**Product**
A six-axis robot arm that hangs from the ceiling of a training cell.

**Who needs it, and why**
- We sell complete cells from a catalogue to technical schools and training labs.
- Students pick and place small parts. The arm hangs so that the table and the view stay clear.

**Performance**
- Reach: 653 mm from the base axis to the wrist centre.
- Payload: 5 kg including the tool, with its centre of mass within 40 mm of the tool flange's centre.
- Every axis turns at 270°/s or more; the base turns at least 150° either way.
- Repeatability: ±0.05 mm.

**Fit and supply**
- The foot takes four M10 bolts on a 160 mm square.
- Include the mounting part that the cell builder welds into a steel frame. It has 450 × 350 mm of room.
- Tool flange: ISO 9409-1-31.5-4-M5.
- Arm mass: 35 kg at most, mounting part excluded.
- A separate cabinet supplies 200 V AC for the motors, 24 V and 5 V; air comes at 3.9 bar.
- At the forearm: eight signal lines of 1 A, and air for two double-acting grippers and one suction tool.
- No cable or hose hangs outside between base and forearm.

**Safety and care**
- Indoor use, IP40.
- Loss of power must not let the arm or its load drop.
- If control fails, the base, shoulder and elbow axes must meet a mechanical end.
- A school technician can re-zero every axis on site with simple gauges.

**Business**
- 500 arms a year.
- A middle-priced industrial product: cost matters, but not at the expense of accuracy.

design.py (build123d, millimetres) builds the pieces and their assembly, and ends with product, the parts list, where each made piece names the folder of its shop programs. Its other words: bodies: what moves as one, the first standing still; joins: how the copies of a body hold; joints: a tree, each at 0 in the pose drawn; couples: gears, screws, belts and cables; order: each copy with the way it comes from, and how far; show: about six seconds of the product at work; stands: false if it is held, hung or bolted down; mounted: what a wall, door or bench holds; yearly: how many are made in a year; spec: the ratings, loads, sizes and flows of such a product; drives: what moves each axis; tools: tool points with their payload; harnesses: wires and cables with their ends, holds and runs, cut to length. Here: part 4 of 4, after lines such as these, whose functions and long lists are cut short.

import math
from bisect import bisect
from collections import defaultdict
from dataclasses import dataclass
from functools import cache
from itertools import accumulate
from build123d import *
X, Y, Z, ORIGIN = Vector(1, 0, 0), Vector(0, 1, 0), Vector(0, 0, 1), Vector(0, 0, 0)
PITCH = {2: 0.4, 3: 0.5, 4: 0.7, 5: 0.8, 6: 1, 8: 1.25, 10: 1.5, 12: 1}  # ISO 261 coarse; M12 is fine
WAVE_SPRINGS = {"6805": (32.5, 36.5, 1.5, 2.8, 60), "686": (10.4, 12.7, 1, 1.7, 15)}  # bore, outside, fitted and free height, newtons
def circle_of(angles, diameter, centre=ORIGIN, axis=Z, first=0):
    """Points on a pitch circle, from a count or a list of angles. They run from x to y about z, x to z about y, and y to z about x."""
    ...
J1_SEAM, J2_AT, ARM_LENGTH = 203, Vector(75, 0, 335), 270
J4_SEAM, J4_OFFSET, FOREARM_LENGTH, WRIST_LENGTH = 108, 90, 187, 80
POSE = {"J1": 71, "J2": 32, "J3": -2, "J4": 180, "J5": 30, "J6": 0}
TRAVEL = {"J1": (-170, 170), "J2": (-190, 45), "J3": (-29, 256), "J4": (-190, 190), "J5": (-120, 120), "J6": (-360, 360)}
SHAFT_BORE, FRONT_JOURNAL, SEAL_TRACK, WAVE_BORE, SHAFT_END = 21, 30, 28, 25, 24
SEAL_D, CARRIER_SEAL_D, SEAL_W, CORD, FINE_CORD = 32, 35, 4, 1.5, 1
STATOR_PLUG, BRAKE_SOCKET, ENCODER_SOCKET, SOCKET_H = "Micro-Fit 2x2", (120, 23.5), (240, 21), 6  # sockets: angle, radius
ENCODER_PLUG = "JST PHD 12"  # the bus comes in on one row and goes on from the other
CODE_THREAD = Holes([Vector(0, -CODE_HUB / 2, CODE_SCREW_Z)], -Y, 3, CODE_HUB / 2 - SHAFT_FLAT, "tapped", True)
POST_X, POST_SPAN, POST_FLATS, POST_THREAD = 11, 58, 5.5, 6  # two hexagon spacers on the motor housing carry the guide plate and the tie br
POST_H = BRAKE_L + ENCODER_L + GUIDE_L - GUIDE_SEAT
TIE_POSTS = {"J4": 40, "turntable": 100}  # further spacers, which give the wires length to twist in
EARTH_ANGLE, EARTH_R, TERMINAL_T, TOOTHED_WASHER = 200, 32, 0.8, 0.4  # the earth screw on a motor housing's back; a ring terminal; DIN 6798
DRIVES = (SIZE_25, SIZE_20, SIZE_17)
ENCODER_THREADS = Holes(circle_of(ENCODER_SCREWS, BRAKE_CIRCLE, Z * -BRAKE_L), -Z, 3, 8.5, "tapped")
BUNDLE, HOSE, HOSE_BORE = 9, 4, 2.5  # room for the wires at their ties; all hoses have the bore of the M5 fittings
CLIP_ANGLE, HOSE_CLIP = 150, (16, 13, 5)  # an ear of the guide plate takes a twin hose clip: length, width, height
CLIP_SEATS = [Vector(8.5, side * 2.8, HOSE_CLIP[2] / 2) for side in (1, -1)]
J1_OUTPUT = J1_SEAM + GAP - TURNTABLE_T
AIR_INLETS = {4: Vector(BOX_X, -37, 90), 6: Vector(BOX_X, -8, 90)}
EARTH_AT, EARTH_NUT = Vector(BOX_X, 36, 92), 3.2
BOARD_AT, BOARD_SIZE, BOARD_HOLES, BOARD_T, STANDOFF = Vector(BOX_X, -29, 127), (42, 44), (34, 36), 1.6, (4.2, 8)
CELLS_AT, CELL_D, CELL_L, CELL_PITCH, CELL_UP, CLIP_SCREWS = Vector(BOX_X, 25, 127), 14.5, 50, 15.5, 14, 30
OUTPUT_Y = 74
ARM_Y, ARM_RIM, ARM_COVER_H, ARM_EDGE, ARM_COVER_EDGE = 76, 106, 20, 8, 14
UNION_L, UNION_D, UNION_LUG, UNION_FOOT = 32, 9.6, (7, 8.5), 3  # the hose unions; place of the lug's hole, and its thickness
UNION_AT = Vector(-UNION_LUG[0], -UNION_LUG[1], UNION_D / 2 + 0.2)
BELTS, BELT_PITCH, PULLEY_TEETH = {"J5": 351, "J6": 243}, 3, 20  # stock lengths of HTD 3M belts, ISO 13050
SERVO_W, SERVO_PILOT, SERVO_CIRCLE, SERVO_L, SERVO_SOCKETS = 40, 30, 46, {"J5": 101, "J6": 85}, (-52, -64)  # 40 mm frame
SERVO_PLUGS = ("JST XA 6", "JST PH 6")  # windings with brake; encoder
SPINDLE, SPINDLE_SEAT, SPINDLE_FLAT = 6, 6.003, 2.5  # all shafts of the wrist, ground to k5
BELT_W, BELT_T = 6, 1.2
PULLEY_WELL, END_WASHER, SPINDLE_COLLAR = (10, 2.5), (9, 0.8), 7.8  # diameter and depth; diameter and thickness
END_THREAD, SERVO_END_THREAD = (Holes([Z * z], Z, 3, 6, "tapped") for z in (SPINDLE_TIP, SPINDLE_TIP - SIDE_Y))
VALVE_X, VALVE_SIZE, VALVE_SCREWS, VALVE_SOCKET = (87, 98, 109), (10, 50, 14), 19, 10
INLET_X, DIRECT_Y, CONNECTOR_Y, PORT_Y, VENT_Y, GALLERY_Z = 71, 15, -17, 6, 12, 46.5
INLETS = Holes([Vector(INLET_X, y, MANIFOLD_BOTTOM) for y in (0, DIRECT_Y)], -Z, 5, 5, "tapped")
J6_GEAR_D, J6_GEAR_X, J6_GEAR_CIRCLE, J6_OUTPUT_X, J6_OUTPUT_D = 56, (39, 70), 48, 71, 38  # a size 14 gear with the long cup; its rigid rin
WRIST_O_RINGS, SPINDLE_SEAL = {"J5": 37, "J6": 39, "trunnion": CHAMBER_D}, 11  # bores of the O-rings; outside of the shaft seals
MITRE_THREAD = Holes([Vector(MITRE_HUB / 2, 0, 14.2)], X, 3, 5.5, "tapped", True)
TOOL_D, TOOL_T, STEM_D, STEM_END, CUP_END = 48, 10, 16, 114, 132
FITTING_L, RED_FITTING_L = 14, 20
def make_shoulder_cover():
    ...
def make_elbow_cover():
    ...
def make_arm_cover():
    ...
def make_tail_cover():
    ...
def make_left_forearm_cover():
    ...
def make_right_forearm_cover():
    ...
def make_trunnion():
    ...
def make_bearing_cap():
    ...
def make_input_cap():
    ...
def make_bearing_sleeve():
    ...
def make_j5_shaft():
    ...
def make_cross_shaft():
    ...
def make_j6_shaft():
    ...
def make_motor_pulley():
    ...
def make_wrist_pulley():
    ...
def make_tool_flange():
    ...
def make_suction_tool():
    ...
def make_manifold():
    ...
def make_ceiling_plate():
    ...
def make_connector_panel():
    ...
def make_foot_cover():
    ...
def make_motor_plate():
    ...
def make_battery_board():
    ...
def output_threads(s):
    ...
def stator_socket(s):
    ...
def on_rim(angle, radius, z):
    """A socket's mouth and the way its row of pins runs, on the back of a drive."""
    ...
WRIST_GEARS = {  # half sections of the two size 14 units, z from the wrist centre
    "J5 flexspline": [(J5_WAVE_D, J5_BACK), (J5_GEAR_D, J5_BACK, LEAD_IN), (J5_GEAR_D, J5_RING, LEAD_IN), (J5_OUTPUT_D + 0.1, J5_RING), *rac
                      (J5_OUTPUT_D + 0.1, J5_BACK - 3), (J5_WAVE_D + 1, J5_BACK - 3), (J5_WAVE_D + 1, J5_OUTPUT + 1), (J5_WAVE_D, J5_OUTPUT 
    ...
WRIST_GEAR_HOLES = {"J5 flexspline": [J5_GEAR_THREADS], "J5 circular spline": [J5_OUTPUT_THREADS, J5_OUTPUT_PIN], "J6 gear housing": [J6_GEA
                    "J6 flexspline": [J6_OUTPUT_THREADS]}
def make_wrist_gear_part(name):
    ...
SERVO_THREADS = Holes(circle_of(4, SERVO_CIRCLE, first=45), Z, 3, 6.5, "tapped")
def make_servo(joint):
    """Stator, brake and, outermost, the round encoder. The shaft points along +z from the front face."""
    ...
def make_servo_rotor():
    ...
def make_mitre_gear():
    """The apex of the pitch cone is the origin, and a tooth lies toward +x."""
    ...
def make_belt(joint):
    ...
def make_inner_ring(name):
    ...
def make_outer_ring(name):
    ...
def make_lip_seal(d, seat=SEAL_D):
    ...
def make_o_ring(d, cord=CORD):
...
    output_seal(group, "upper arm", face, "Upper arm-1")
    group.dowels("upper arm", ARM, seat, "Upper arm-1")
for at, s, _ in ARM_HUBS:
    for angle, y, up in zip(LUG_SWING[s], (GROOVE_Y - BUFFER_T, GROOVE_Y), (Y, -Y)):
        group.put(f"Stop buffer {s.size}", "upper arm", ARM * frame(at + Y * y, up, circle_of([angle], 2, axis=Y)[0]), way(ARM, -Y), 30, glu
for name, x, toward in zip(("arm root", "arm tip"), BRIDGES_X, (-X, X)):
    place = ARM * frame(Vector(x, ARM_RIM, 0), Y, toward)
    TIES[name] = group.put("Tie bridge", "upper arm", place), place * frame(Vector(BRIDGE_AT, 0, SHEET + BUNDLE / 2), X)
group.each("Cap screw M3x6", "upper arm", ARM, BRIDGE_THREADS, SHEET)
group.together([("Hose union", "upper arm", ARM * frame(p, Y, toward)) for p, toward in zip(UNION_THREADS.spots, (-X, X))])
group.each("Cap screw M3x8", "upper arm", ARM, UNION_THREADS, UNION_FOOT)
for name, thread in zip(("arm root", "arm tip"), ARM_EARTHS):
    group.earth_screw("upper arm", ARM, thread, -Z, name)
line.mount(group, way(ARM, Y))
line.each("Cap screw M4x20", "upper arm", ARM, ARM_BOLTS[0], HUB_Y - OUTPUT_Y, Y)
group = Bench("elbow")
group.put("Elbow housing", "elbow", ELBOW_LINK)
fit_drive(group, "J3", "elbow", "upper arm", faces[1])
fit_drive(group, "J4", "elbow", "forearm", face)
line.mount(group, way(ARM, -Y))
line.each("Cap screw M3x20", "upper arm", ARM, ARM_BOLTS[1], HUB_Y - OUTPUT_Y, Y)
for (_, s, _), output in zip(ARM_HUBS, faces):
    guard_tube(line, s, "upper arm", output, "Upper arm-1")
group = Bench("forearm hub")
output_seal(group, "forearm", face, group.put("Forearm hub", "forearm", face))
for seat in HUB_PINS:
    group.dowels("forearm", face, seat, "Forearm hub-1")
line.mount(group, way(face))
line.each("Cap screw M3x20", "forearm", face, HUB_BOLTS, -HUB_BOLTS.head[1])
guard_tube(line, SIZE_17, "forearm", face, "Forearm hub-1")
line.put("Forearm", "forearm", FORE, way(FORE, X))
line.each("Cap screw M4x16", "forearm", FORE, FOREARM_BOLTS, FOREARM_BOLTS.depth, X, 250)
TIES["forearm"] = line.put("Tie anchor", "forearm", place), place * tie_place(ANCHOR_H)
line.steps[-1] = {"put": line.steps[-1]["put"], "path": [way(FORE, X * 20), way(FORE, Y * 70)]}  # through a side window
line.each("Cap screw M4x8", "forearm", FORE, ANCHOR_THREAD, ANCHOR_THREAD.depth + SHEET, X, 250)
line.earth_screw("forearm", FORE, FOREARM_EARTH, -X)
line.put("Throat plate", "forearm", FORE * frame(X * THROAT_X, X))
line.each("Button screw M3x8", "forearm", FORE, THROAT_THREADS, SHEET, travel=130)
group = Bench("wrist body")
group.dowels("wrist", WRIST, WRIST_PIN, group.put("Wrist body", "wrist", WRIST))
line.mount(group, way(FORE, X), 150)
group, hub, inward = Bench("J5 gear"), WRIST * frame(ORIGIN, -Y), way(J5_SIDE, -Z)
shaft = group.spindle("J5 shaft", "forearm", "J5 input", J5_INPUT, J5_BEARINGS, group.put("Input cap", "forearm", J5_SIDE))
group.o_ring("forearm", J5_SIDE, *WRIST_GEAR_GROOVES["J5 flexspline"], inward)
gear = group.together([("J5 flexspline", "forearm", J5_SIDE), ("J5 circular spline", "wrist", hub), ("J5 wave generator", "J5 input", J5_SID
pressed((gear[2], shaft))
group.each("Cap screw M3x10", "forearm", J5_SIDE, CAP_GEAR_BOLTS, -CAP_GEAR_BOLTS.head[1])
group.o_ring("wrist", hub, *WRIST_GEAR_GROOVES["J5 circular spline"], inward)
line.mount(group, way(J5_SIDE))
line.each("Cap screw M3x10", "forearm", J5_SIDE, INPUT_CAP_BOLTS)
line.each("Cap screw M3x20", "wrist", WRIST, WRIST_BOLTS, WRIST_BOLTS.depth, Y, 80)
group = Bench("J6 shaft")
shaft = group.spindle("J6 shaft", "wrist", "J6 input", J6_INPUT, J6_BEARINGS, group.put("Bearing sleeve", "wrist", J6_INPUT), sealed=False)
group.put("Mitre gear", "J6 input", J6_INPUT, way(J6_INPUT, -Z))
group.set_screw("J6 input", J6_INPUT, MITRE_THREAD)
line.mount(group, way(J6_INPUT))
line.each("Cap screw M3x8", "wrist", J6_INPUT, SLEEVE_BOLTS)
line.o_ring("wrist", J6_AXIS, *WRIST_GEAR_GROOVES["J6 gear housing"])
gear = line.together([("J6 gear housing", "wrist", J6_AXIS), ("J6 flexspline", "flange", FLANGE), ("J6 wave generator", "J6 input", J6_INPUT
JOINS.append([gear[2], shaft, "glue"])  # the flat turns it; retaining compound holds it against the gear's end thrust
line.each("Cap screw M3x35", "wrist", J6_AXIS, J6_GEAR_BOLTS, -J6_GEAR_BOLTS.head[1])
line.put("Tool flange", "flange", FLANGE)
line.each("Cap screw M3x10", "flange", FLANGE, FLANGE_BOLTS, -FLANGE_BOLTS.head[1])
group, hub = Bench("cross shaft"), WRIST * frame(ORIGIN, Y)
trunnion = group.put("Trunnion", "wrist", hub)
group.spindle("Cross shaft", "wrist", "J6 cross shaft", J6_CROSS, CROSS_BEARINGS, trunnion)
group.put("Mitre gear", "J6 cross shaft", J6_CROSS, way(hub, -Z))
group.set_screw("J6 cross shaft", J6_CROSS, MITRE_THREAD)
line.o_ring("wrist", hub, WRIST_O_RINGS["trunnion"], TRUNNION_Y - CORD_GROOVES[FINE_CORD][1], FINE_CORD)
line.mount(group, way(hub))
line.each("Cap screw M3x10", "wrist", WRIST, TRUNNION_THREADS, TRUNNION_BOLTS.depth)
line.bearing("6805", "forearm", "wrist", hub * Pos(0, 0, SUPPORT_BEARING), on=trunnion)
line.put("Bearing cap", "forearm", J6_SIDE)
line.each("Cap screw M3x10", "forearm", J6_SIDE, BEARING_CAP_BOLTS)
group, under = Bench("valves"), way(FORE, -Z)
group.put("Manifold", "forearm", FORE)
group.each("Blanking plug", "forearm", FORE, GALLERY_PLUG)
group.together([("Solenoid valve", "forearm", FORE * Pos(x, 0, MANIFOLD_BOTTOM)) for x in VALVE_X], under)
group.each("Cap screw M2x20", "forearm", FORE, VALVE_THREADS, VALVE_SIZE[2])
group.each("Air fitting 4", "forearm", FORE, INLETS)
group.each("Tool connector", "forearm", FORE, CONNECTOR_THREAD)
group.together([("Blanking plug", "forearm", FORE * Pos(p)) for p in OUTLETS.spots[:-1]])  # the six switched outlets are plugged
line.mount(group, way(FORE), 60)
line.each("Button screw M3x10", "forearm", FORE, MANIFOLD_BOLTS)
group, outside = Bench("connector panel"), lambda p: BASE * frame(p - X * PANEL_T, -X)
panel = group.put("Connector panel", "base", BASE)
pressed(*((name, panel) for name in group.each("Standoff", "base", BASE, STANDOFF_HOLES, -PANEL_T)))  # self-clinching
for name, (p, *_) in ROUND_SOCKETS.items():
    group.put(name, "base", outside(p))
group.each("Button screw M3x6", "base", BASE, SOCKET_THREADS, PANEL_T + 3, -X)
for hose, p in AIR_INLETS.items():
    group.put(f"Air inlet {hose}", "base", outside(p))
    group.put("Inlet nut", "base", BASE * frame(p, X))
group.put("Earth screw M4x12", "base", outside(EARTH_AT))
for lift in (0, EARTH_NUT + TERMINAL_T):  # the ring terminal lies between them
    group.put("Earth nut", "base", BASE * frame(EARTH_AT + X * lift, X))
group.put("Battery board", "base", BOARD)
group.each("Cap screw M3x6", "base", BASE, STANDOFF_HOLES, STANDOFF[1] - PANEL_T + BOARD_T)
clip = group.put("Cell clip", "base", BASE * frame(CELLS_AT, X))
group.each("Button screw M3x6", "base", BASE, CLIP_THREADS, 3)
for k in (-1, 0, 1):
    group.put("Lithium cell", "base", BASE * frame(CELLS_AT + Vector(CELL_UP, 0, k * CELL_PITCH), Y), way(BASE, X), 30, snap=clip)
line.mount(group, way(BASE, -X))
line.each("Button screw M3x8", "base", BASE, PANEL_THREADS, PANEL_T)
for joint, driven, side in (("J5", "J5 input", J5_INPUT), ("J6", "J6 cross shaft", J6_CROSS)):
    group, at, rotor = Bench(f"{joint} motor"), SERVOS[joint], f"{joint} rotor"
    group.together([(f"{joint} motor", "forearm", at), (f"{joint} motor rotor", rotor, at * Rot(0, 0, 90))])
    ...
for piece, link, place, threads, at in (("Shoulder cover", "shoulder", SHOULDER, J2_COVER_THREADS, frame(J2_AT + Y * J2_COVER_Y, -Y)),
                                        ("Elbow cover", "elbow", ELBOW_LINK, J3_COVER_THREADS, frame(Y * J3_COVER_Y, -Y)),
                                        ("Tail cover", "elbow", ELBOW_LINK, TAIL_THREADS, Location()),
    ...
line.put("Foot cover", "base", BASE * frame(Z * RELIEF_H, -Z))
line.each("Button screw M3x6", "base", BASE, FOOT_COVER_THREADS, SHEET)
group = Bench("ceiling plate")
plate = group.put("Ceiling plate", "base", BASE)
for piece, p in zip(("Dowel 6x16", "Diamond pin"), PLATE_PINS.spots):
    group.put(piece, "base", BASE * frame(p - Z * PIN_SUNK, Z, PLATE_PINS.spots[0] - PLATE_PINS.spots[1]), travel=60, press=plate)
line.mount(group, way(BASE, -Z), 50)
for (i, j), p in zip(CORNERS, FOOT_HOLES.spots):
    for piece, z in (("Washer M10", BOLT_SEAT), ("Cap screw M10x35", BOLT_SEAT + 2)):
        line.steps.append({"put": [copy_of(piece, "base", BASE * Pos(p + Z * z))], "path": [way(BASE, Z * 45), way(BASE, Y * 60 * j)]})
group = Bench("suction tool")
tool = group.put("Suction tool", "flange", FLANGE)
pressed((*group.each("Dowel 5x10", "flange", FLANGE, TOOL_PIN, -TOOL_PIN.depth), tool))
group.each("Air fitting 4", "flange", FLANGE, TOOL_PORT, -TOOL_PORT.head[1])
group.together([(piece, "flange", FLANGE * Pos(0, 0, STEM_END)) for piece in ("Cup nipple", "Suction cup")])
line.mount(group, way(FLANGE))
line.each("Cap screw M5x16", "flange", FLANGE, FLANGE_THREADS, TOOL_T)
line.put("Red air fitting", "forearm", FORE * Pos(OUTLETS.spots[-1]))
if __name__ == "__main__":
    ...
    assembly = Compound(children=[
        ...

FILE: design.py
        *[at * make_outer_ring("686") for at in PLACES["Bearing 686 outer ring"]],  # Bearing 686 outer ring
        *[at * make_inner_ring("686") for at in PLACES["Bearing 686 inner ring"]],  # Bearing 686 inner ring
        PLACES["J5 shaft"][0] * make_j5_shaft(),  # J5 shaft-1
        PLACES["Input cap"][0] * make_input_cap(),  # Input cap-1
        *[at * make_cap_screw(3, 8) for at in PLACES["Cap screw M3x8"]],  # Cap screw M3x8
        *[at * make_cap_screw(3, 10) for at in PLACES["Cap screw M3x10"]],  # Cap screw M3x10
        *[at * make_mitre_gear() for at in PLACES["Mitre gear"]],  # Mitre gear
        PLACES["Bearing sleeve"][0] * make_bearing_sleeve(),  # Bearing sleeve-1
        *[at * make_sleeve(*WAVE_SPRINGS["686"][:3]) for at in PLACES["Wave spring 686"]],  # Wave spring 686
        *[at * make_lip_seal(SPINDLE, SPINDLE_SEAL) for at in PLACES["Lip seal 6"]],  # Lip seal 6
        PLACES["O-ring 33"][0] * make_o_ring(33, FINE_CORD),  # O-ring 33-1
        *[at * make_o_ring(37, FINE_CORD) for at in PLACES["O-ring 37"]],  # O-ring 37
        PLACES["O-ring 39"][0] * make_o_ring(39, FINE_CORD),  # O-ring 39-1
        *[at * make_cap_screw(3, 35) for at in PLACES["Cap screw M3x35"]],  # Cap screw M3x35
        PLACES["J6 shaft"][0] * make_j6_shaft(),  # J6 shaft-1
        *[at * make_set_screw(3, 5) for at in PLACES["Set screw M3x5"]],  # Set screw M3x5
        PLACES["J6 gear housing"][0] * make_wrist_gear_part("J6 gear housing"),  # J6 gear housing-1
        PLACES["J6 flexspline"][0] * make_wrist_gear_part("J6 flexspline"),  # J6 flexspline-1
        PLACES["J6 wave generator"][0] * make_wrist_gear_part("J6 wave generator"),  # J6 wave generator-1
        PLACES["Tool flange"][0] * make_tool_flange(),  # Tool flange-1
        PLACES["Trunnion"][0] * make_trunnion(),  # Trunnion-1
        PLACES["Cross shaft"][0] * make_cross_shaft(),  # Cross shaft-1
        PLACES["Bearing cap"][0] * make_bearing_cap(),  # Bearing cap-1
        PLACES["Manifold"][0] * make_manifold(),  # Manifold-1
        *[at * make_set_screw(5, 5) for at in PLACES["Blanking plug"]],  # Blanking plug
        *[at * make_solenoid_valve() for at in PLACES["Solenoid valve"]],  # Solenoid valve
        *[at * make_cap_screw(2, 20) for at in PLACES["Cap screw M2x20"]],  # Cap screw M2x20
        *[at * make_fitting(HOSE, FITTING_L) for at in PLACES["Air fitting 4"]],  # Air fitting 4
        PLACES["Tool connector"][0] * make_tool_connector(),  # Tool connector-1
        *[at * make_button_screw(3, 10) for at in PLACES["Button screw M3x10"]],  # Button screw M3x10
        PLACES["Connector panel"][0] * make_connector_panel(),  # Connector panel-1
        *[at * make_sleeve(3, *STANDOFF) for at in PLACES["Standoff"]],  # Standoff
        PLACES["Motor connector"][0] * make_round_socket("Motor connector"),  # Motor connector-1
        PLACES["User connector"][0] * make_round_socket("User connector"),  # User connector-1
        *[at * make_button_screw(3, 6) for at in PLACES["Button screw M3x6"]],  # Button screw M3x6
        PLACES["Air inlet 4"][0] * make_air_inlet(4),  # Air inlet 4-1
        *[at * make_nut(12, 18, 6) for at in PLACES["Inlet nut"]],  # Inlet nut
        PLACES["Air inlet 6"][0] * make_air_inlet(6),  # Air inlet 6-1
        PLACES["Earth screw M4x12"][0] * make_earth_screw(4, 12),  # Earth screw M4x12-1
        *[at * make_nut(4, 7, EARTH_NUT) for at in PLACES["Earth nut"]],  # Earth nut
        PLACES["Battery board"][0] * make_battery_board(),  # Battery board-1
        PLACES["Cell clip"][0] * make_cell_clip(),  # Cell clip-1
        *[at * make_lithium_cell() for at in PLACES["Lithium cell"]],  # Lithium cell
        PLACES["J5 motor"][0] * make_servo("J5"),  # J5 motor-1
        PLACES["J5 motor rotor"][0] * make_servo_rotor(),  # J5 motor rotor-1
        *[at * make_motor_plate() for at in PLACES["Motor plate"]],  # Motor plate
        *[at * make_motor_pulley() for at in PLACES["Motor pulley"]],  # Motor pulley
        *[at * make_wrist_pulley() for at in PLACES["Wrist pulley"]],  # Wrist pulley
        *[at * make_pulley_screw() for at in PLACES["Pulley screw"]],  # Pulley screw
        PLACES["J5 belt"][0] * make_belt("J5"),  # J5 belt-1
        PLACES["J6 motor"][0] * make_servo("J6"),  # J6 motor-1
        PLACES["J6 motor rotor"][0] * make_servo_rotor(),  # J6 motor rotor-1
        PLACES["J6 belt"][0] * make_belt("J6"),  # J6 belt-1
        PLACES["Shoulder cover"][0] * make_shoulder_cover(),  # Shoulder cover-1
        *[at * make_cap_screw(3, 8) for at in PLACES["Cover screw M3x8"]],  # Cover screw M3x8
        PLACES["Elbow cover"][0] * make_elbow_cover(),  # Elbow cover-1
        PLACES["Tail cover"][0] * make_tail_cover(),  # Tail cover-1
        PLACES["Arm cover"][0] * make_arm_cover(),  # Arm cover-1
        *[at * make_cap_screw(4, 10) for at in PLACES["Cover screw M4x10"]],  # Cover screw M4x10
        PLACES["Right forearm cover"][0] * make_right_forearm_cover(),  # Right forearm cover-1
        PLACES["Left forearm cover"][0] * make_left_forearm_cover(),  # Left forearm cover-1
        PLACES["Foot cover"][0] * make_foot_cover(),  # Foot cover-1
        PLACES["Ceiling plate"][0] * make_ceiling_plate(),  # Ceiling plate-1
        PLACES["Dowel 6x16"][0] * make_dowel(6, 16),  # Dowel 6x16-1
        PLACES["Diamond pin"][0] * make_diamond_pin(),  # Diamond pin-1
        *[at * make_sleeve(10.5, 20, 2) for at in PLACES["Washer M10"]],  # Washer M10
        *[at * make_cap_screw(10, 35) for at in PLACES["Cap screw M10x35"]],  # Cap screw M10x35
        PLACES["Suction tool"][0] * make_suction_tool(),  # Suction tool-1
        PLACES["Dowel 5x10"][0] * make_dowel(5, 10),  # Dowel 5x10-1
        PLACES["Cup nipple"][0] * make_cup_nipple(),  # Cup nipple-1
        PLACES["Suction cup"][0] * make_suction_cup(),  # Suction cup-1
        *[at * make_cap_screw(5, 16) for at in PLACES["Cap screw M5x16"]],  # Cap screw M5x16
        PLACES["Red air fitting"][0] * make_fitting(HOSE, RED_FITTING_L),  # Red air fitting-1
    ])


# The controller stands in its own cabinet, with the six servo amplifiers and the stop circuit that cuts them. Its rails, at the motor connector:
#   200 V three-phase from one current-limited amplifier for each motor: J1 and J2 2.9 A, J3 2 A, J4 1.3 A, J5 0.8 A, J6 0.6 A;
#   24 V, 0.3 A from one output for each brake of J2 to J6, fused at 1 A;
#   5 V, 0.4 A, fused at 1 A and held at the battery board by two sense wires, and one RS-485 pair, to all six encoders in turn; J6's gets 4.83 V at 60 C;
#   the board adds 3.6 V from its cells, each behind a diode, through 100 ohms.
# At the user connector: 24 V, 20 mA for each of the six valve coils, and ten free lines of 1 A to the tool connector.
# Each motor's phases are twisted inside an earthed screen of their own, and all that lies beside them is insulated for 600 V.
MOTOR_CABLES = {"J1": (0.25, 2.7, 2.9), "J2": (0.25, 2.7, 2.9), "J3": (0.25, 2.7, 2), "J4": (0.14, 2.3, 1.3), "J5": (0.14, 2.3, 0.8), "J6": (0.14, 2.3, 0.6)}  # mm2, diameter, amps
# In the motor connector the whole middle row is earthed. It parts the phases from the brakes; the encoder bus lies beyond those, at the far rim.
PHASE_PINS = {"J1": (1, 3, 4), "J2": (2, 7, 8), "J3": (5, 10, 11), "J4": (6, 13, 14), "J5": (9, 15, 16), "J6": (12, 17, 18)}
EARTH_PIN, SCREEN_PINS = 23, {"J1": 21, "J2": 20, "J3": 24, "J4": 19, "J5": 22, "J6": 25}
BRAKE_PINS = {"J2": (26, 27), "J3": (28, 29), "J4": (30, 31), "J5": (32, 33), "J6": (38, 37)}
BUS_PINS = {"+5V sense": 34, "+5V": 39, "GND": 42, "SD+": 40, "SD-": 41, "GND sense": 36, "screen": 43}  # in the order of the board's socket
COLOURS = ["brown", "red", "orange", "yellow", "green", "blue", "violet", "grey", "white", "black"]


def end(on, by, place, at, out, row=None, **more):
    return {"on": on, "by": by, "at": point(place, at), "out": way(place, out), **({"row": way(place, row)} if row else {}), **more}


def plug(on, by, place, at, row, out=-Z):
    return end(on, by, place, at, out, row)


def solder_cups(name, z, pitch):
    place = PLACES[name][0]
    return end(f"{name}-1", "solder", place, Z * z, -Z, pins={str(k): point(place, (u, v, z)) for k, (u, v) in enumerate(contacts(CONTACTS[name], pitch), 1)})


def run(start, length, stop, *leads, cover=None):
    """leads: a link's place, then the points on it where the fitter leads the bundle."""
    via = [start, length, *(point(leads[0], p) for p in leads[1:]), stop]
    return {"via": via, "cover": cover} if cover else via


def fitting(piece, k, mouth, out):
    return end(f"{piece}-{k}", "fitting", PLACES[piece][k - 1], mouth, out)


# The lower harness runs from the connector panel to the upper arm, the upper one from there to the forearm. They part under the arm's cover,
# in plugs that pass the guard tubes one after another. The tool connector has its own lead.
LOWER, UPPER, TOOL_LEAD = "Lower", "Upper", "Tool lead"
INLINE = {**{f"J{3 + k}": ("Micro-Fit 2x3", 9 * k - 18, length) for k, length in enumerate((70, 67, 65, 67))},  # plug, z on the arm's deck, length of its tails
          "encoder": ("DF11 6", 22, 73), "user": ("DF11 10", 29, 79), "valve": ("DF11 8", 36, 84)}
ENDS, WIRES, CABLES = ({LOWER: kind(), UPPER: kind(), TOOL_LEAD: kind()} for kind in (dict, list, list))
HARNESS_OF = {name: LOWER if name in ("J1", "J2", "base", "turntable", "shoulder", "arm root") else UPPER for name in (*MOTOR_CABLES, *TIES, *EARTHS, "valves")}

ENDS[LOWER] |= {"motor": solder_cups("Motor connector", -12, 3.6), "user": solder_cups("User connector", -12, 3.6),
                "earth": end("Earth nut-1", "ring M4", BASE, EARTH_AT + X * EARTH_NUT, -Y, X),
                "board in": {"board": "Battery board-1", "ref": "J1"}, "board out": {"board": "Battery board-1", "ref": "J2"}}
ENDS[TOOL_LEAD]["tool"] = solder_cups("Tool connector", -17, 2.2)
for name, (by, z, _) in INLINE.items():
    for here, there, out in ((LOWER, UPPER, -X), (UPPER, LOWER, X)):
        ENDS[here][f"{name} plug"] = end("Upper arm-1", by, ARM, Vector(ARM_LENGTH / 2, ARM_RIM + 7, z), out, Y, mates=f"{there}.{name} plug", keyed="by numbered sleeves")
for here, there, out in ((UPPER, TOOL_LEAD, -X), (TOOL_LEAD, UPPER, X)):
    ENDS[here]["tool plug"] = end("Forearm-1", "DF11 10", FORE, Vector(56, -20, -44), out, Y, mates=f"{there}.tool plug", after="@valves")
for k, (joint, (s, at)) in enumerate(CARTRIDGES.items()):
    ends = ENDS[HARNESS_OF[joint]]
    ends[f"{joint} motor"] = plug(f"{joint} stator-1", STATOR_PLUG, at, stator_socket(s), Y)
    ends[f"{joint} encoder"] = plug(f"Encoder-{k + 1}", ENCODER_PLUG, at, *on_rim(*ENCODER_SOCKET, s.tail - SOCKET_H))
    if k:
        ends[f"{joint} brake"] = plug(f"Brake-{k}", "JST PH 2", at, *on_rim(*BRAKE_SOCKET, s.tail))
for joint, at in SERVOS.items():
    for part, by, z in zip(("motor", "encoder"), SERVO_PLUGS, SERVO_SOCKETS):
        ENDS[UPPER][f"{joint} {part}"] = plug(f"{joint} motor-1", by, at, Vector(0, -SERVO_W / 2 - SOCKET_H, z), X, -Y) | {"keyed": "by numbered sleeves"}
for k, at in enumerate(PLACES["Solenoid valve"], 1):
    ENDS[UPPER][f"valve {k}"] = plug(f"Solenoid valve-{k}", "JST ZH 3", at, Vector(0, VALVE_SOCKET, -VALVE_SIZE[2] - 3), Y)
for name, (screw, at, thread, lead) in EARTHS.items():
    ENDS[HARNESS_OF[name]][f"{name} earth"] = end(screw, "ring M3", at, thread.spots[0], lead, thread.out)

HOLDS = {name: {"tie": copy, "at": point(at), "along": way(at)} for name, (copy, at) in TIES.items()}
for name, place, at, along in (("base", BASE, (-54, -4, 44), (1, 0, -1)), ("shoulder", SHOULDER, (18, -40, 345), (0.4, -1, 0.15)),
                               ("elbow", ELBOW_LINK, (-36, -34, 58), (-1, 0.9, 0.6)), ("valves", FORE, (69.5, -13, 0), (0.2, 0, 1))):
    HOLDS[name] = {"at": point(place, at), "along": way(place, Vector(along).normalized())}


def stretches(*stops):
    """Each stretch between two stops, with the harness that has both their ends."""
    return [(next(h for h, ends in ENDS.items() if {a.split(".")[0], b.split(".")[0]} <= set(ends)), a, b) for a, b in zip(stops, stops[1:])]


def wire(net, pins, size, *amps):
    for harness, a, b in stretches(*pins):
        WIRES[harness].append([net, a, b, size, *amps])


def data_pair(harness, a, b, first, second):
    """first, second: the pins of SD+, SD- and the screen at each end."""
    cores = zip(("SD+", "SD-", "GND"), map(str, first), map(str, second), ("blue", "violet", "screen"), (0.02, 0.02, 0))
    CABLES[harness].append({"kind": "2x0.08 screened twisted pair robot cable, 600 V jacket", "d": 1.8, "from": a, "to": b, "cores": [list(core) for core in cores]})


def flex(gauge, colour):
    return f"AWG{gauge} PTFE flex 600 V {colour}"


def bus_pin(name, pin, leaving):
    """A drive's encoder takes the bus in on its odd pins, and passes it on from its even ones."""
    return 2 * pin - 1 + leaving if name.removesuffix(" encoder") in CARTRIDGES else pin


wire("PE", [f"motor.{EARTH_PIN}", "earth.1"], "AWG18 PTFE 600 V green-yellow")

for bonds in (["earth", "base earth", "shoulder earth", "arm root earth"], ["arm tip earth", "elbow earth", "forearm earth"]):  # 0.08 ohm from the panel to the forearm
    wire("PE", [f"{name}.1" for name in bonds], flex(20, "green-yellow"))
for joint, (mm2, d, amps) in MOTOR_CABLES.items():
    for harness, a, b in stretches("motor", *[f"{joint} plug"] * (joint in INLINE), f"{joint} motor"):
        pins = (*PHASE_PINS[joint], SCREEN_PINS[joint]) if a == "motor" else "1234"
        cores = zip((*(f"{joint}_{phase}" for phase in "UVW"), "PE"), map(str, pins), "1234", ("red", "white", "black", "screen"), (amps, amps, amps, 0))
        CABLES[harness].append({"kind": f"3x{mm2} screened twisted 600 V PTFE torsion robot cable", "d": d, "from": a, "to": b, "cores": [list(core) for core in cores]})
for joint, pins in BRAKE_PINS.items():
    for k, (pin, net, colour) in enumerate(zip(pins, ("BK+", "BK-"), ("yellow", "blue")), 1):
        load = f"{joint} motor.{4 + k}" if joint in SERVOS else f"{joint} brake.{k}"
        wire(f"{joint}_{net}", [f"motor.{pin}", *[f"{joint} plug.{4 + k}"] * (joint in INLINE), load], flex(28, colour), 0.3)
board_pin = {name: k for k, name in enumerate(BUS_PINS, 1)}
for name, gauge, colour, amps in (("+5V", 24, "red", 0.4), ("GND", 24, "black", 0.4), ("+5V sense", 28, "orange", 0), ("GND sense", 28, "grey", 0)):
    wire(name.split()[0], [f"motor.{BUS_PINS[name]}", f"board in.{board_pin[name]}"], flex(gauge, colour), amps)
data_pair(LOWER, "motor", "board in", *([pins[name] for name in ("SD+", "SD-", "screen")] for pins in (BUS_PINS, board_pin)))
for harness, a, b in stretches("board out", "J1 encoder", "J2 encoder", "encoder plug", "J3 encoder", "J4 encoder", "J5 encoder", "J6 encoder"):
    trunk = {"J5 encoder": 26, "J6 encoder": 28}.get(b, 24)
    for net, pin, gauge, colour, amps in (("+5V", 1, trunk, "red", 0.36), ("GND", 2, trunk, "black", 0.36), ("VBAT", 5, 28, "orange", 0.01)):
        wire(net, [f"{a}.{bus_pin(a, pin, True)}", f"{b}.{bus_pin(b, pin, False)}"], flex(gauge, colour), amps)
    data_pair(harness, a, b, *([bus_pin(name, pin, name == a) for pin in (3, 4, 6)] for name in (a, b)))
for k, colour in enumerate(COLOURS, 1):
    wire(f"USER{k}", [f"{name}.{k}" for name in ("user", "user plug", "tool plug", "tool")], flex(28, colour), 1)
wire("COM", ["user.12", "valve plug.7", "valve 1.2", "valve 2.2", "valve 3.2"], flex(28, "black"), 0.06)
for k, (valve, (coil, pin)) in enumerate(((valve, coil) for valve in (1, 2, 3) for coil in (("A", 1), ("B", 3))), 1):
    wire(f"V{valve}_{coil}", [f"user.{12 + k}", f"valve plug.{k}", f"valve {valve}.{pin}"], flex(30, COLOURS[k - 1]), 0.02)

# Through the joints wires and cables lie loose and greased, with no braid, so that each twists by itself. The ties are closed with each joint at the middle of its travel.
RUNS = {LOWER: [
    run("motor", 75, "base", BASE, (-84, 26, 64), (-68, 10, 60), cover="ties"),
    run("user", 75, "base", BASE, (-84, -32, 64), (-68, -16, 60), cover="ties"),
    run("earth", 105, "base", BASE, (-99, 12, 96), (-76, 14, 90)),
    run("board in", 115, "motor", BASE, (-76, -20, 108), (-70, 10, 80), cover="ties"),
    run("board out", 130, "base", BASE, (-66, -36, 122), (-60, -24, 80)),
    run("base", 140, "J1 motor", BASE, (-25, -20, 22), (20, -16, 28)),
    run("base", 68, "J1 encoder", BASE, (-30, -14, 31)),
    run("base", 72, "base earth", BASE, (-64, 8, 60), (-52, 20, 80)),
    run("base", 80, "J1", BASE, (-28, -2, 20), (-8, 0, 19), (1, 0, 30), cover="ties"),
    run("J1", 281, "turntable", SHOULDER, (-2, -2, 70), (0, -3, 135), (2, -3, 200)),
    run("turntable", 59, "shoulder", cover="ties"),
    run("shoulder", 112, "J2", SHOULDER, (36, -88, 344), (58, -100, 338), cover="ties"),
    run("shoulder", 96, "J2 motor", SHOULDER, (44, -82, 318)),
    run("shoulder", 78, "J2 brake", SHOULDER, (42, -78, 350)),
    run("shoulder", 122, "J2 encoder", SHOULDER, (50, -78, 356), (84, -84, 352)),
    run("shoulder", 86, "shoulder earth", SHOULDER, (34, -54, 349), (52, -42, 359), (70, -37, 370)),
    run("J2", 243, "arm root", ARM, (0, -55, 0), (2, 0, 0), (1, 60, 0), (2, 88, 0), (22, 106, 0)),
    run("arm root", 55, "arm root earth"),
    *(run("arm root", length, f"{name} plug") for name, (_, _, length) in INLINE.items()),
], UPPER: [
    *(run("arm tip", length + 2, f"{name} plug") for name, (_, _, length) in INLINE.items()),
    run("arm tip", 55, "arm tip earth"),
    run("arm tip", 229, "J3", ARM, (248, 106, 0), (268, 88, 0), (269, 60, 0), (268, 0, 0), (270, -50, 0)),
    run("J3", 124, "elbow earth", ELBOW_LINK, (-6, -86, -1), (-34, -72, -8), (-42, -36, -24)),
    run("J3", 96, "J3 motor", ELBOW_LINK, (6, -90, 0), (24, -98, 2), (37, -78, 10)),
    run("J3", 62, "J3 brake", ELBOW_LINK, (1, -83, -5), (-3, -78, -22)),
    run("J3", 64, "J3 encoder", ELBOW_LINK, (-4, -86, -1), (-22, -78, 5)),
    run("J3", 125, "elbow", ELBOW_LINK, (0, -84, 2), (-14, -92, 16), (-26, -75, 33), (-29, -47, 50), cover="ties"),
    run("elbow", 128, "J4", ELBOW_LINK, (-50, -26, 64), (-86, -23, 69), (-105, -12, 78), (-95, -1, 89), cover="ties"),
    run("elbow", 118, "J4 motor", ELBOW_LINK, (-54, -10, 68), (-58, 14, 86), (-44, 19, 106)),
    run("elbow", 60, "J4 brake", ELBOW_LINK, (-44, -25, 68), (-40, -22, 92)),
    run("elbow", 58, "J4 encoder", ELBOW_LINK, (-47, -20, 63), (-46, 2, 68)),
    run("J4", 222, "forearm", FORE, (-160, 0, 0), (-125, -2, 1), (-67, -1, -2), (-5, 3, -2)),
    run("forearm", 62, "forearm earth", FORE, (47, -6, -14), (48, -28, -22)),
    run("forearm", 104, "J5 motor", FORE, (56, 0, -9), (71, 4, -25), (58, 9, -41), (43, 11, -27)),
    run("forearm", 68, "J5 encoder", FORE, (42, -2, -22), (44, 12, -32)),
    run("forearm", 65, "tool plug", FORE, (46, -5, -13), (42, -11, -26), (36, -18, -40)),
    run("forearm", 54, "valves", FORE, (54, -12, -16), cover="ties"),
    run("valves", 50, "J6 motor", FORE, (84, -11, 20)),
    run("valves", 48, "J6 encoder", FORE, (84, -24, 20)),
    run("valves", 40, "valve 1", FORE, (78, 2, 11)),
    run("valves", 50, "valve 2", FORE, (84, 2, 9)),
    run("valves", 60, "valve 3", FORE, (92, 1, 7)),
], TOOL_LEAD: [run("tool", 95, "tool plug", FORE, (71, -24, 0), (70, -22, -36))]}

# The inner hoses pass through the motors, and are of a grade that bears 0.49 MPa at 80 degrees C.
# No tie pinches a hose. Each runs free from a clip, round a loop behind the drive and through the guard tube, and twists over all that length:
# by 450 degrees a metre at J4 and less elsewhere, where it bears 500. It is clipped with the joint at the middle of its travel.
# For each drive: the angles of the two hoses beside the wires at the tube's back, how far they wind round them as drawn, and the depth of their loop.
HOSE_WAYS = {"J1": ((100, 145), 71, 30), "J2": ((195, 150), 150, 27), "J3": ((95, 140), 130, 0), "J4": ((85, 130), 200, 84)}


def hose_way(joint, k):
    """The points of hose k, from behind a drive to its output."""
    (s, at), (angles, wound, deep) = CARTRIDGES[joint], HOSE_WAYS[joint]
    angle, clip = angles[k], CLIP_ANGLE + math.copysign(4.5, angles[k] - angles[1 - k])
    loop = [(clip, 70, 15 - deep), ((3 * clip + angle) / 4, 40, -deep), (angle, 16, 15 - deep)]
    tube = [(angle + wound * n / 4, BUNDLE + HOSE, s.tube_l * n / 4) for n in range(5)]
    return [point(at, *circle_of([a], d, Z * (s.tail + z))) for a, d, z in loop * bool(deep) + tube]


def hose_hold(joint, k):
    (copy, at), angles = CLIPS[joint], HOSE_WAYS[joint][0]
    return {"by": copy, "at": point(at, CLIP_SEATS[angles[k] > angles[1 - k]]), "along": way(at)}


def hoses(k, inlet, first_length):
    """The lower and the upper hose of air line k, from 0; they meet in a union under the arm's cover."""
    side, on = 2 * k - 1, lambda place, *points: [point(place, p) for p in points]
    union = lambda toward: fitting("Hose union", k + 1, UNION_AT + toward * side * UNION_L / 2, toward * side)
    over_deck = [(14, 108, 3 * side - 10), (62, 114, 7 * side - 33)]
    lower = ["inlet", first_length, *on(BASE, (-66, AIR_INLETS[inlet].Y / 2, 86), (-38, 13 - 3 * side, 72)),
             "J1", 464, *hose_way("J1", k), *on(SHOULDER, (-3 - 2.5 * side, 10, 308), (16, 3 + 2.5 * side, 346), (38, -14 + 2.5 * side, 369), (59 - 2.5 * side, -42, 376)),
             "J2", 348, *hose_way("J2", k), *on(ARM, *over_deck), "union"]
    upper = ["union", 446, *on(ARM, *((ARM_LENGTH - x, y, z) for x, y, z in over_deck[::-1])), *hose_way("J3", k)[::-1],
             *on(ELBOW_LINK * Pos(2 * side, -2 * side, 0), (4, -74, -11), (18, -88, 0), (24, -83, 26), (18, -59, 45), (8, -43, 64), (-8, -38, 79 - 2.5 * side)),
             "J4", 424, *hose_way("J4", k), *on(FORE, (30, 2 * side - 19, -side - 5), (56, 4 * side - 10, -8), (INLET_X - 1, INLETS.spots[k].Y - 2, 8)), "inlet"]
    for name, after, via, ends in ((LOWER, "@connector panel", lower, {"inlet": fitting(f"Air inlet {inlet}", 1, Z * -16, -Z), "union": union(-X)}),
                                   (UPPER, "@valves", upper, {"inlet": fitting("Air fitting 4", k + 1, Z * FITTING_L, Z), "union": union(X)})):
        yield {"name": f"{name} hose {k + 1}", "after": after, "ends": ends, "holds": {joint: hose_hold(joint, k) for joint in CLIPS if joint in via}, "runs": [via],
               "cables": [{"kind": f"high-pressure polyether PU hose {HOSE}x{HOSE_BORE}", "d": HOSE, "from": "inlet", "to": "union"}]}


HARNESSES = [
    *({"name": name, "after": after, "ends": ENDS[name], "holds": {key: hold for key, hold in HOLDS.items() if HARNESS_OF[key] == name},
       "runs": RUNS[name], "wires": WIRES[name], "cables": CABLES[name]}
      for name, after in ((TOOL_LEAD, "Tool connector-1"), (UPPER, "@valves"), (LOWER, "@connector panel"))),
    *hoses(0, 4, 112),
    *hoses(1, 6, 95),
    *({"name": f"Cell {k}", "after": f"Lithium cell-{k}",
       "ends": {"cell": end(f"Lithium cell-{k}", "lead", at, -Z * (CELL_L / 2), -Z, X, pitch=2),
                "board": {"board": "Battery board-1", "ref": f"J{k + 2}", "keyed": "any cell goes on any of the three"}},
       "runs": [run("cell", length, "board")],
       "wires": [[f"CELL{k}", "cell.1", "board.1", "AWG26 red", 0.01], ["GND", "cell.2", "board.2", "AWG26 black", 0.01]]}
      for k, (at, length) in enumerate(zip(PLACES["Lithium cell"], (55, 40, 30)), 1)),
    {"name": "Tool hose",
     "ends": {"forearm": fitting("Red air fitting", 1, Z * RED_FITTING_L, Z), "tool": fitting("Air fitting 4", 3, Z * FITTING_L, Z)},
     "runs": [run("forearm", 515, "tool", FORE, (95, 20, 113), (129, 32, 132), (176, 48, 124), (212, 62, 88), (232, 66, 10), (230, 54, -46), (228, 28, -88))],
     "cables": [{"kind": f"clear PU hose {HOSE}x{HOSE_BORE}", "d": HOSE, "from": "forearm", "to": "tool"}]},
]

# ================================================================ product

WHITE, WHITE_PLASTIC = "#eef0ea paint", "#eef0ea plastic"


def threads_of(*patterns):
    return [{"male": False, "d": h.d, "pitch": PITCH[h.d], "from": list(p), "to": list(p - h.out * h.depth)} for h in patterns if h.kind == "tapped" for p in h.spots]


def stud(d, z0, z1):
    return [{"male": True, "d": d, "pitch": PITCH[d], "from": [0, 0, z0], "to": [0, 0, z1]}]


def made(material, finish, *names):
    return {name: {"folder": name.lower().replace(" ", "_"), "material": material, "finish": finish} for name in names}


def bought(what, finish, material, grams, threads=None):
    return {"bought": what, "finish": finish, "material": material, "grams": grams, **({"threads": threads} if threads else {})}


def reducer(kind, size, ratio, rated, peak):
    return f"{kind} strain wave reducer with crossed roller bearing, size {size}, ratio {ratio}, {rated} Nm rated, {peak} Nm repeated peak"


def drive_units(joint, ratio, bears, watts, gear_grams, motor_grams):
    s = CARTRIDGES[joint][0]
    gear = reducer("high-torque hat-type", s.size, ratio, *bears)
    motor = f"frameless AC servo motor 200 V {watts} W, {s.stator_d} mm"
    return {f"{joint} flexspline": bought(gear, "steel", "steel", gear_grams[0]),
            f"{joint} circular spline": bought(gear, "steel", "steel", gear_grams[1], threads_of(output_threads(s))),
            f"{joint} wave generator": bought(gear, "steel", "steel", gear_grams[2]),
            f"{joint} stator": bought(motor, "copper", "steel", motor_grams[0]),
            f"{joint} magnet rotor": bought(motor, "blackened steel", "steel", motor_grams[1])}


def wrist_units(joint, kind, ratio, bears, watts, gear_grams, motor_grams):
    gear = reducer(kind, 14, ratio, *bears)
    motor = f"AC servo motor 200 V {watts} W with 24 V brake and absolute encoder, 40 mm frame, shaft with flat and tapped end"
    parts = [name for name in WRIST_GEARS if name.startswith(joint)]
    return {**{name: bought(gear, "blackened steel", "steel", g, threads_of(*WRIST_GEAR_HOLES.get(name, []))) for name, g in zip(parts, gear_grams)},
            f"{joint} motor": bought(motor, "black paint", "steel", motor_grams, threads_of(SERVO_THREADS)),
            f"{joint} motor rotor": bought(motor, "steel", "steel", 65, threads_of(SERVO_END_THREAD)),
            f"{joint} belt": bought(f"toothed belt HTD {BELTS[joint]}-3M-{BELT_W}", "black rubber", "rubber CR", 5)}


def hinge(name, on, moves, place, axis=Z):
    ends = {"range": [end - POSE[name] for end in TRAVEL[name]]} if name in TRAVEL else {}
    return {"name": name, "type": "hinge", "on": on, "moves": moves, "at": point(place), "axis": way(place, axis), **ends}


def geared(joint, follows, ratio, output):
    return {"follows": follows, "drive": joint, "ratio": ratio, "between": [f"{joint} wave generator-1", f"{joint} {output}-1"], "unit": True}


STANDARDS = {"Cap screw": "ISO4762", "Button screw": "ISO7380", "Set screw": "ISO4026", "Washer": "ISO7089", "Dowel": "ISO2338"}
BRAKE, ENCODER = "hollow spring-applied brake 24 V 7 W 1.3 Nm", "hollow absolute encoder 5 V 17 bit, multi-turn by battery, aluminium case"
CUP = "suction cup 15 mm on a beaded M5 nipple"
ARM_GRAMS, PLATE_GRAMS, TOOL_GRAMS = 28000, 18800, 100

product = {
    "name": "Ceiling-mounted six-axis robot arm",
    "yearly": 500,
    "pieces": {
        # The foundry heat treats the castings to T6, which is not listed as a step
        **made("aluminium A356", WHITE, "Base", "Shoulder", "Upper arm", "Elbow housing", "Forearm", "Wrist body"),
        **made("ABS", WHITE_PLASTIC, "Shoulder cover", "Elbow cover", "Arm cover", "Tail cover", "Left forearm cover", "Right forearm cover"),
        **made("aluminium 6061-T6", "aluminium", "Turntable", "Encoder spacer", "Forearm hub", "Input cap", "Bearing cap", "Bearing sleeve", "Gear carrier 25 with lug",
               "Motor pulley", "Wrist pulley", *(f"{piece} {s.size}" for piece in ("Motor housing", "Gear carrier", "Guard tube") for s in DRIVES)),
        **made("aluminium 6061-T6", WHITE, "Manifold"),
        **made("aluminium 6061-T6", "#1e1e20 anodised aluminium", "Suction tool"),
        **made("steel C45", "steel", "Trunnion", "J5 shaft", "Cross shaft", "J6 shaft", *(f"Rotor shaft {s.size}" for s in DRIVES)),
        **made("steel C45", "blackened steel", "Tool flange"),
        **made("mild steel S235", "#3f8fd2 paint", "Ceiling plate"),
        **made("steel DC01", "zinc steel", "Connector panel", "Foot cover", "Motor plate", "Guide plate", "Pocket plate"),
        **made("structural steel S355", "zinc steel", "Tie bracket", "Tie bridge", "Tie anchor", "Stop plate"),
        **made("PA6", "white plastic", "Tube guide"),
        **made("rubber", "#c98a2b rubber", "Stop buffer 25", "Stop buffer 20"),
        **made("steel DC01", WHITE, "Throat plate"),
        **made("FR4", "green", "Battery board"),
        **drive_units("J1", 80, (82, 178), 450, (640, 480, 190), (860, 235)),
        **drive_units("J2", 100, (87, 204), 450, (640, 480, 190), (860, 235)),
        **drive_units("J3", 80, (44, 96), 300, (390, 310, 110), (590, 145)),
        **drive_units("J4", 80, (29, 56), 150, (300, 200, 70), (350, 75)),
        **wrist_units("J5", "high-torque hat-type", 80, (10, 30), 80, (235, 135, 40), 500),
        **wrist_units("J6", "long cup-type", 50, (5.4, 18), 50, (280, 90, 45), 380),
        "Brake": bought(BRAKE, "blackened steel", "steel", 160, threads_of(ENCODER_THREADS)),
        "Brake disc": bought(BRAKE, "steel", "steel", 20),
        "Encoder": bought(ENCODER, "aluminium", "aluminium", 45),
        "Code disc": bought(ENCODER, "steel", "steel", 12, threads_of(CODE_THREAD)),
        "Mitre gear": bought("hardened mitre gear, module 1, 20 teeth", "steel", "steel", 17, threads_of(MITRE_THREAD)),
        **{f"Bearing {size} {part} ring": {"bought": f"BEARING {size}"} for size in ("6805", "686") for part in ("inner", "outer")},
        **{f"Bearing 6806 {part} ring": bought("ball bearing 6806, 30x42x7, with non-contact seals", "steel", "steel", grams) for part, grams in (("inner", 9), ("outer", 15))},
        **{f"Lip seal {d}": bought(f"shaft seal {d}x{seat}x{SEAL_W}", "black rubber", "rubber NBR", 2) for d, seat in ((SEAL_TRACK, CARRIER_SEAL_D), (SHAFT_END, SEAL_D))},
        **{f"O-ring {s.o_ring}": {"bought": f"ORING {s.o_ring}x{CORD}"} for s in DRIVES},
        **{f"O-ring {d}": {"bought": f"ORING {d}x{FINE_CORD}"} for d in WRIST_O_RINGS.values()},
        f"Lip seal {SPINDLE}": bought(f"shaft seal {SPINDLE}x{SPINDLE_SEAL}x{SEAL_W}", "black rubber", "rubber NBR", 0.5),
        **{f"Wave spring {size}": bought(f"wave spring {d}x{outside}, {free} free, {newtons} N at {fitted}", "steel", "spring steel", round(outside**2 / 1200, 2))
           for size, (d, outside, fitted, free, newtons) in WAVE_SPRINGS.items()},
        **{name: {"bought": name.replace(kind, norm)} for name in PLACES for kind, norm in STANDARDS.items() if name.startswith(kind)},
        **{f"Earth screw M{d}x{length}": bought(f"socket cap screw M{d}x{length} with captive toothed washer", "zinc steel", "steel", grams, stud(d, 0, TOOTHED_WASHER - length))
           for d, length, grams in ((3, 6, 0.8), (4, 12, 2.1))},
        "Pulley screw": bought("button head socket screw M3x6 with captive washer 9x0.8", "zinc steel", "steel", 0.9, stud(3, 0, END_WASHER[1] - 6)),
        "Hose clip": bought("twin clip for 4 mm hose, for an M3 screw", "black plastic", "PA6", 1),
        **{f"Cover screw {size}": {"bought": f"ISO4762 {size}", "finish": "stainless steel"} for size in ("M3x8", "M4x10")},
        **{f"Cap screw {size}": {"bought": f"ISO4762 {size}", "finish": "zinc steel"} for size in ("M6x12", "M10x35")},
        "Blanking plug": bought("blanking plug M5x5, coated with thread sealant", "steel", "steel", 0.6, stud(5, 0, -5)),
        **{f"Hexagon spacer {length:g}": bought(f"hexagon spacer M3x{length:g}, male and female", "zinc steel", "steel", length / 5,
                                                stud(3, 0, -POST_THREAD) + threads_of(post_thread(length))) for length in (POST_H, *TIE_POSTS.values())},
        "Diamond pin": bought("hardened and ground diamond locating pin 6 m6 x 16", "steel", "steel", 3),
        "Earth nut": {"bought": "ISO4032 M4"},
        "Inlet nut": {"bought": "ISO4035 M12x1"},
        "Standoff": {"bought": "STANDOFF M3x8"},
        "Motor connector": bought("round flanged receptacle, 43 contacts, 250 V 7.5 A", "zinc steel", "zinc", 110),
        "User connector": bought("round flanged receptacle, 19 contacts, 60 V 3 A", "zinc steel", "zinc", 50),
        "Tool connector": bought("M12 panel receptacle, 12 contacts, 30 V 1.5 A", "black plastic", "brass", 12, stud(12, 0, -10)),
        **{f"Air inlet {d}": bought(f"bulkhead push-in union, {d} mm hose to {HOSE} mm, M12x1", "chrome", "brass", 22, stud(12, 0, -12)) for d in AIR_INLETS},
        "Air fitting 4": bought("push-in fitting M5 for 4 mm hose", "dark grey plastic", "brass", 4, stud(5, 0, -3.5)),
        "Hose union": bought("straight push-in union for 4 mm hose, with a mounting lug", "dark grey plastic", "PBT-GF30", 3),
        "Red air fitting": bought("long push-in fitting M5 for 4 mm hose", "#c4505a plastic", "brass", 5, stud(5, 0, -3.5)),
        "Solenoid valve": bought("5/2 double solenoid valve, 10 mm wide, 24 V 0.5 W", "grey plastic", "PBT-GF30", 20),
        "Cup nipple": bought(CUP, "brass", "brass", 6, stud(5, 0, -4.5)),
        "Suction cup": bought(CUP, "black rubber", "rubber NBR", 1),
        "Lithium cell": bought("primary lithium cell ER14505 3.6 V with leads", "#6a4c9c plastic", "steel", 18),
        "Cell clip": bought("clip for three AA cells", "black plastic", "PA6", 10),
    },
    "bodies": dict(BODIES),
    "joins": JOINS,

    "joints": [
        hinge("J1", "base", "shoulder", SHOULDER * Pos(0, 0, J1_OUTPUT)),
        hinge("J2", "shoulder", "upper arm", ARM * Pos(0, OUTPUT_Y, 0), Y),
        hinge("J3", "upper arm", "elbow", ELBOW_LINK * Pos(0, OUTPUT_Y, 0), Y),
        hinge("J4", "elbow", "forearm", FORE, X),
        hinge("J5", "forearm", "wrist", WRIST, Y),
        hinge("J6", "wrist", "flange", FLANGE * Pos(0, 0, J6_OUTPUT_X)),
        *(hinge(f"{joint} rotor", link, f"{joint} rotor", CARTRIDGES[joint][1]) for joint, link in zip(CARTRIDGES, ("base", "shoulder", "elbow", "elbow"))),
        hinge("J5 input", "forearm", "J5 input", J5_SIDE),
        hinge("J6 input", "wrist", "J6 input", J6_AXIS),
        hinge("J6 cross shaft", "wrist", "J6 cross shaft", J6_SIDE),
        *(hinge(f"{joint} rotor", "forearm", f"{joint} rotor", at) for joint, at in SERVOS.items()),
    ],
    "couples": [  # with the flexspline held, a gear of ratio R gives R + 1; with the rigid ring held, -R
        geared("J1", "J1 rotor", 81, "circular spline"),
        geared("J2", "J2 rotor", 101, "circular spline"),
        geared("J3", "J3 rotor", -81, "circular spline"),  # this motor rides on the link that it moves
        geared("J4", "J4 rotor", 81, "circular spline"),
        geared("J5", "J5 input", -81, "circular spline"),  # the input's axis points against the joint's
        geared("J6", "J6 input", -50, "flexspline"),
        {"follows": "J6 cross shaft", "drive": "J6 input", "ratio": -1, "between": ["Mitre gear-2", "Mitre gear-1"]},
        {"follows": "J5 rotor", "drive": "J5 input", "between": ["Motor pulley-1", "Wrist pulley-1"], "belt": "J5 belt-1"},
        # The J6 belt lies in the forearm and its shaft in the wrist, so J5 adds a fiftieth of its turn to J6; the controller takes it out
        {"follows": "J6 rotor", "drive": "J6 cross shaft", "between": ["Motor pulley-2", "Wrist pulley-2"], "belt": "J6 belt-1"},
    ],
    # Rated: the motor's torque at 3000 rpm, less up to 0.13 Nm for the seals and bearings of a hollow rotor shaft, by the ratio, by 0.7.
    # Peak: the same from three times the motor's torque. Each is no more than the gear bears, and the amplifiers are limited to it.
    "drives": [
        {"joint": "J1", "by": ["J1 stator-1", "J1 magnet rotor-1"], "rated": 72, "peak": 170, "speed": 328, "brake": False},
        {"joint": "J2", "by": ["J2 stator-1", "J2 magnet rotor-1"], "rated": 87, "peak": 200, "speed": 300, "brake": True},
        {"joint": "J3", "by": ["J3 stator-1", "J3 magnet rotor-1"], "rated": 36, "peak": 95, "speed": 375, "brake": True},
        {"joint": "J4", "by": ["J4 stator-1", "J4 magnet rotor-1"], "rated": 14, "peak": 42, "speed": 375, "brake": True},
        {"joint": "J5", "by": ["J5 motor-1", "J5 motor rotor-1"], "rated": 10, "peak": 28, "speed": 375, "brake": True},
        {"joint": "J6", "by": ["J6 motor-1", "J6 motor rotor-1"], "rated": 5.4, "peak": 16, "speed": 600, "brake": True, "with": "J5"},
    ],
    "tools": [{"on": "Tool flange-1", "at": point(FLANGE, Z * WRIST_LENGTH), "payload_kg": 5}],
    "harnesses": HARNESSES,
    "order": line.steps,
    "show": [
        {"move": {"J2": 5, "J3": 14, "J5": 19}, "seconds": 0.8},
        {"move": {"J1": -120, "J2": -14, "J3": 44, "J4": -60, "J5": 45, "J6": 90}, "seconds": 1.6},
        {"move": {"J1": -175, "J2": -14, "J3": 40, "J4": 0, "J5": 26, "J6": 180}, "seconds": 1.2},
        {"move": {"J1": -90, "J2": -20, "J3": 70, "J4": -180, "J5": -60, "J6": 90}, "seconds": 1.4},
        {"move": {"J1": 0, "J2": 0, "J3": 0, "J4": 0, "J5": 0, "J6": 0}, "seconds": 1.5},
    ],
    "stands": False,
    "mounted": ["Ceiling plate-1"],
    "spec": {"grams": ARM_GRAMS + PLATE_GRAMS + TOOL_GRAMS, "volts": 200, "ip": 40, "mates": [["Tool flange-1", "PCD 31.5"], ["Base-1", "holes 160"]],
             # the direct line at its rated pressure; with this tool it carries vacuum from an ejector outside the robot
             "flows": [{"of": "air", "bar": 3.9, "in": point(PLACES["Air inlet 6"][0], Z * 10), "out": point(FLANGE, Z * (STEM_END + 11))}]},
}
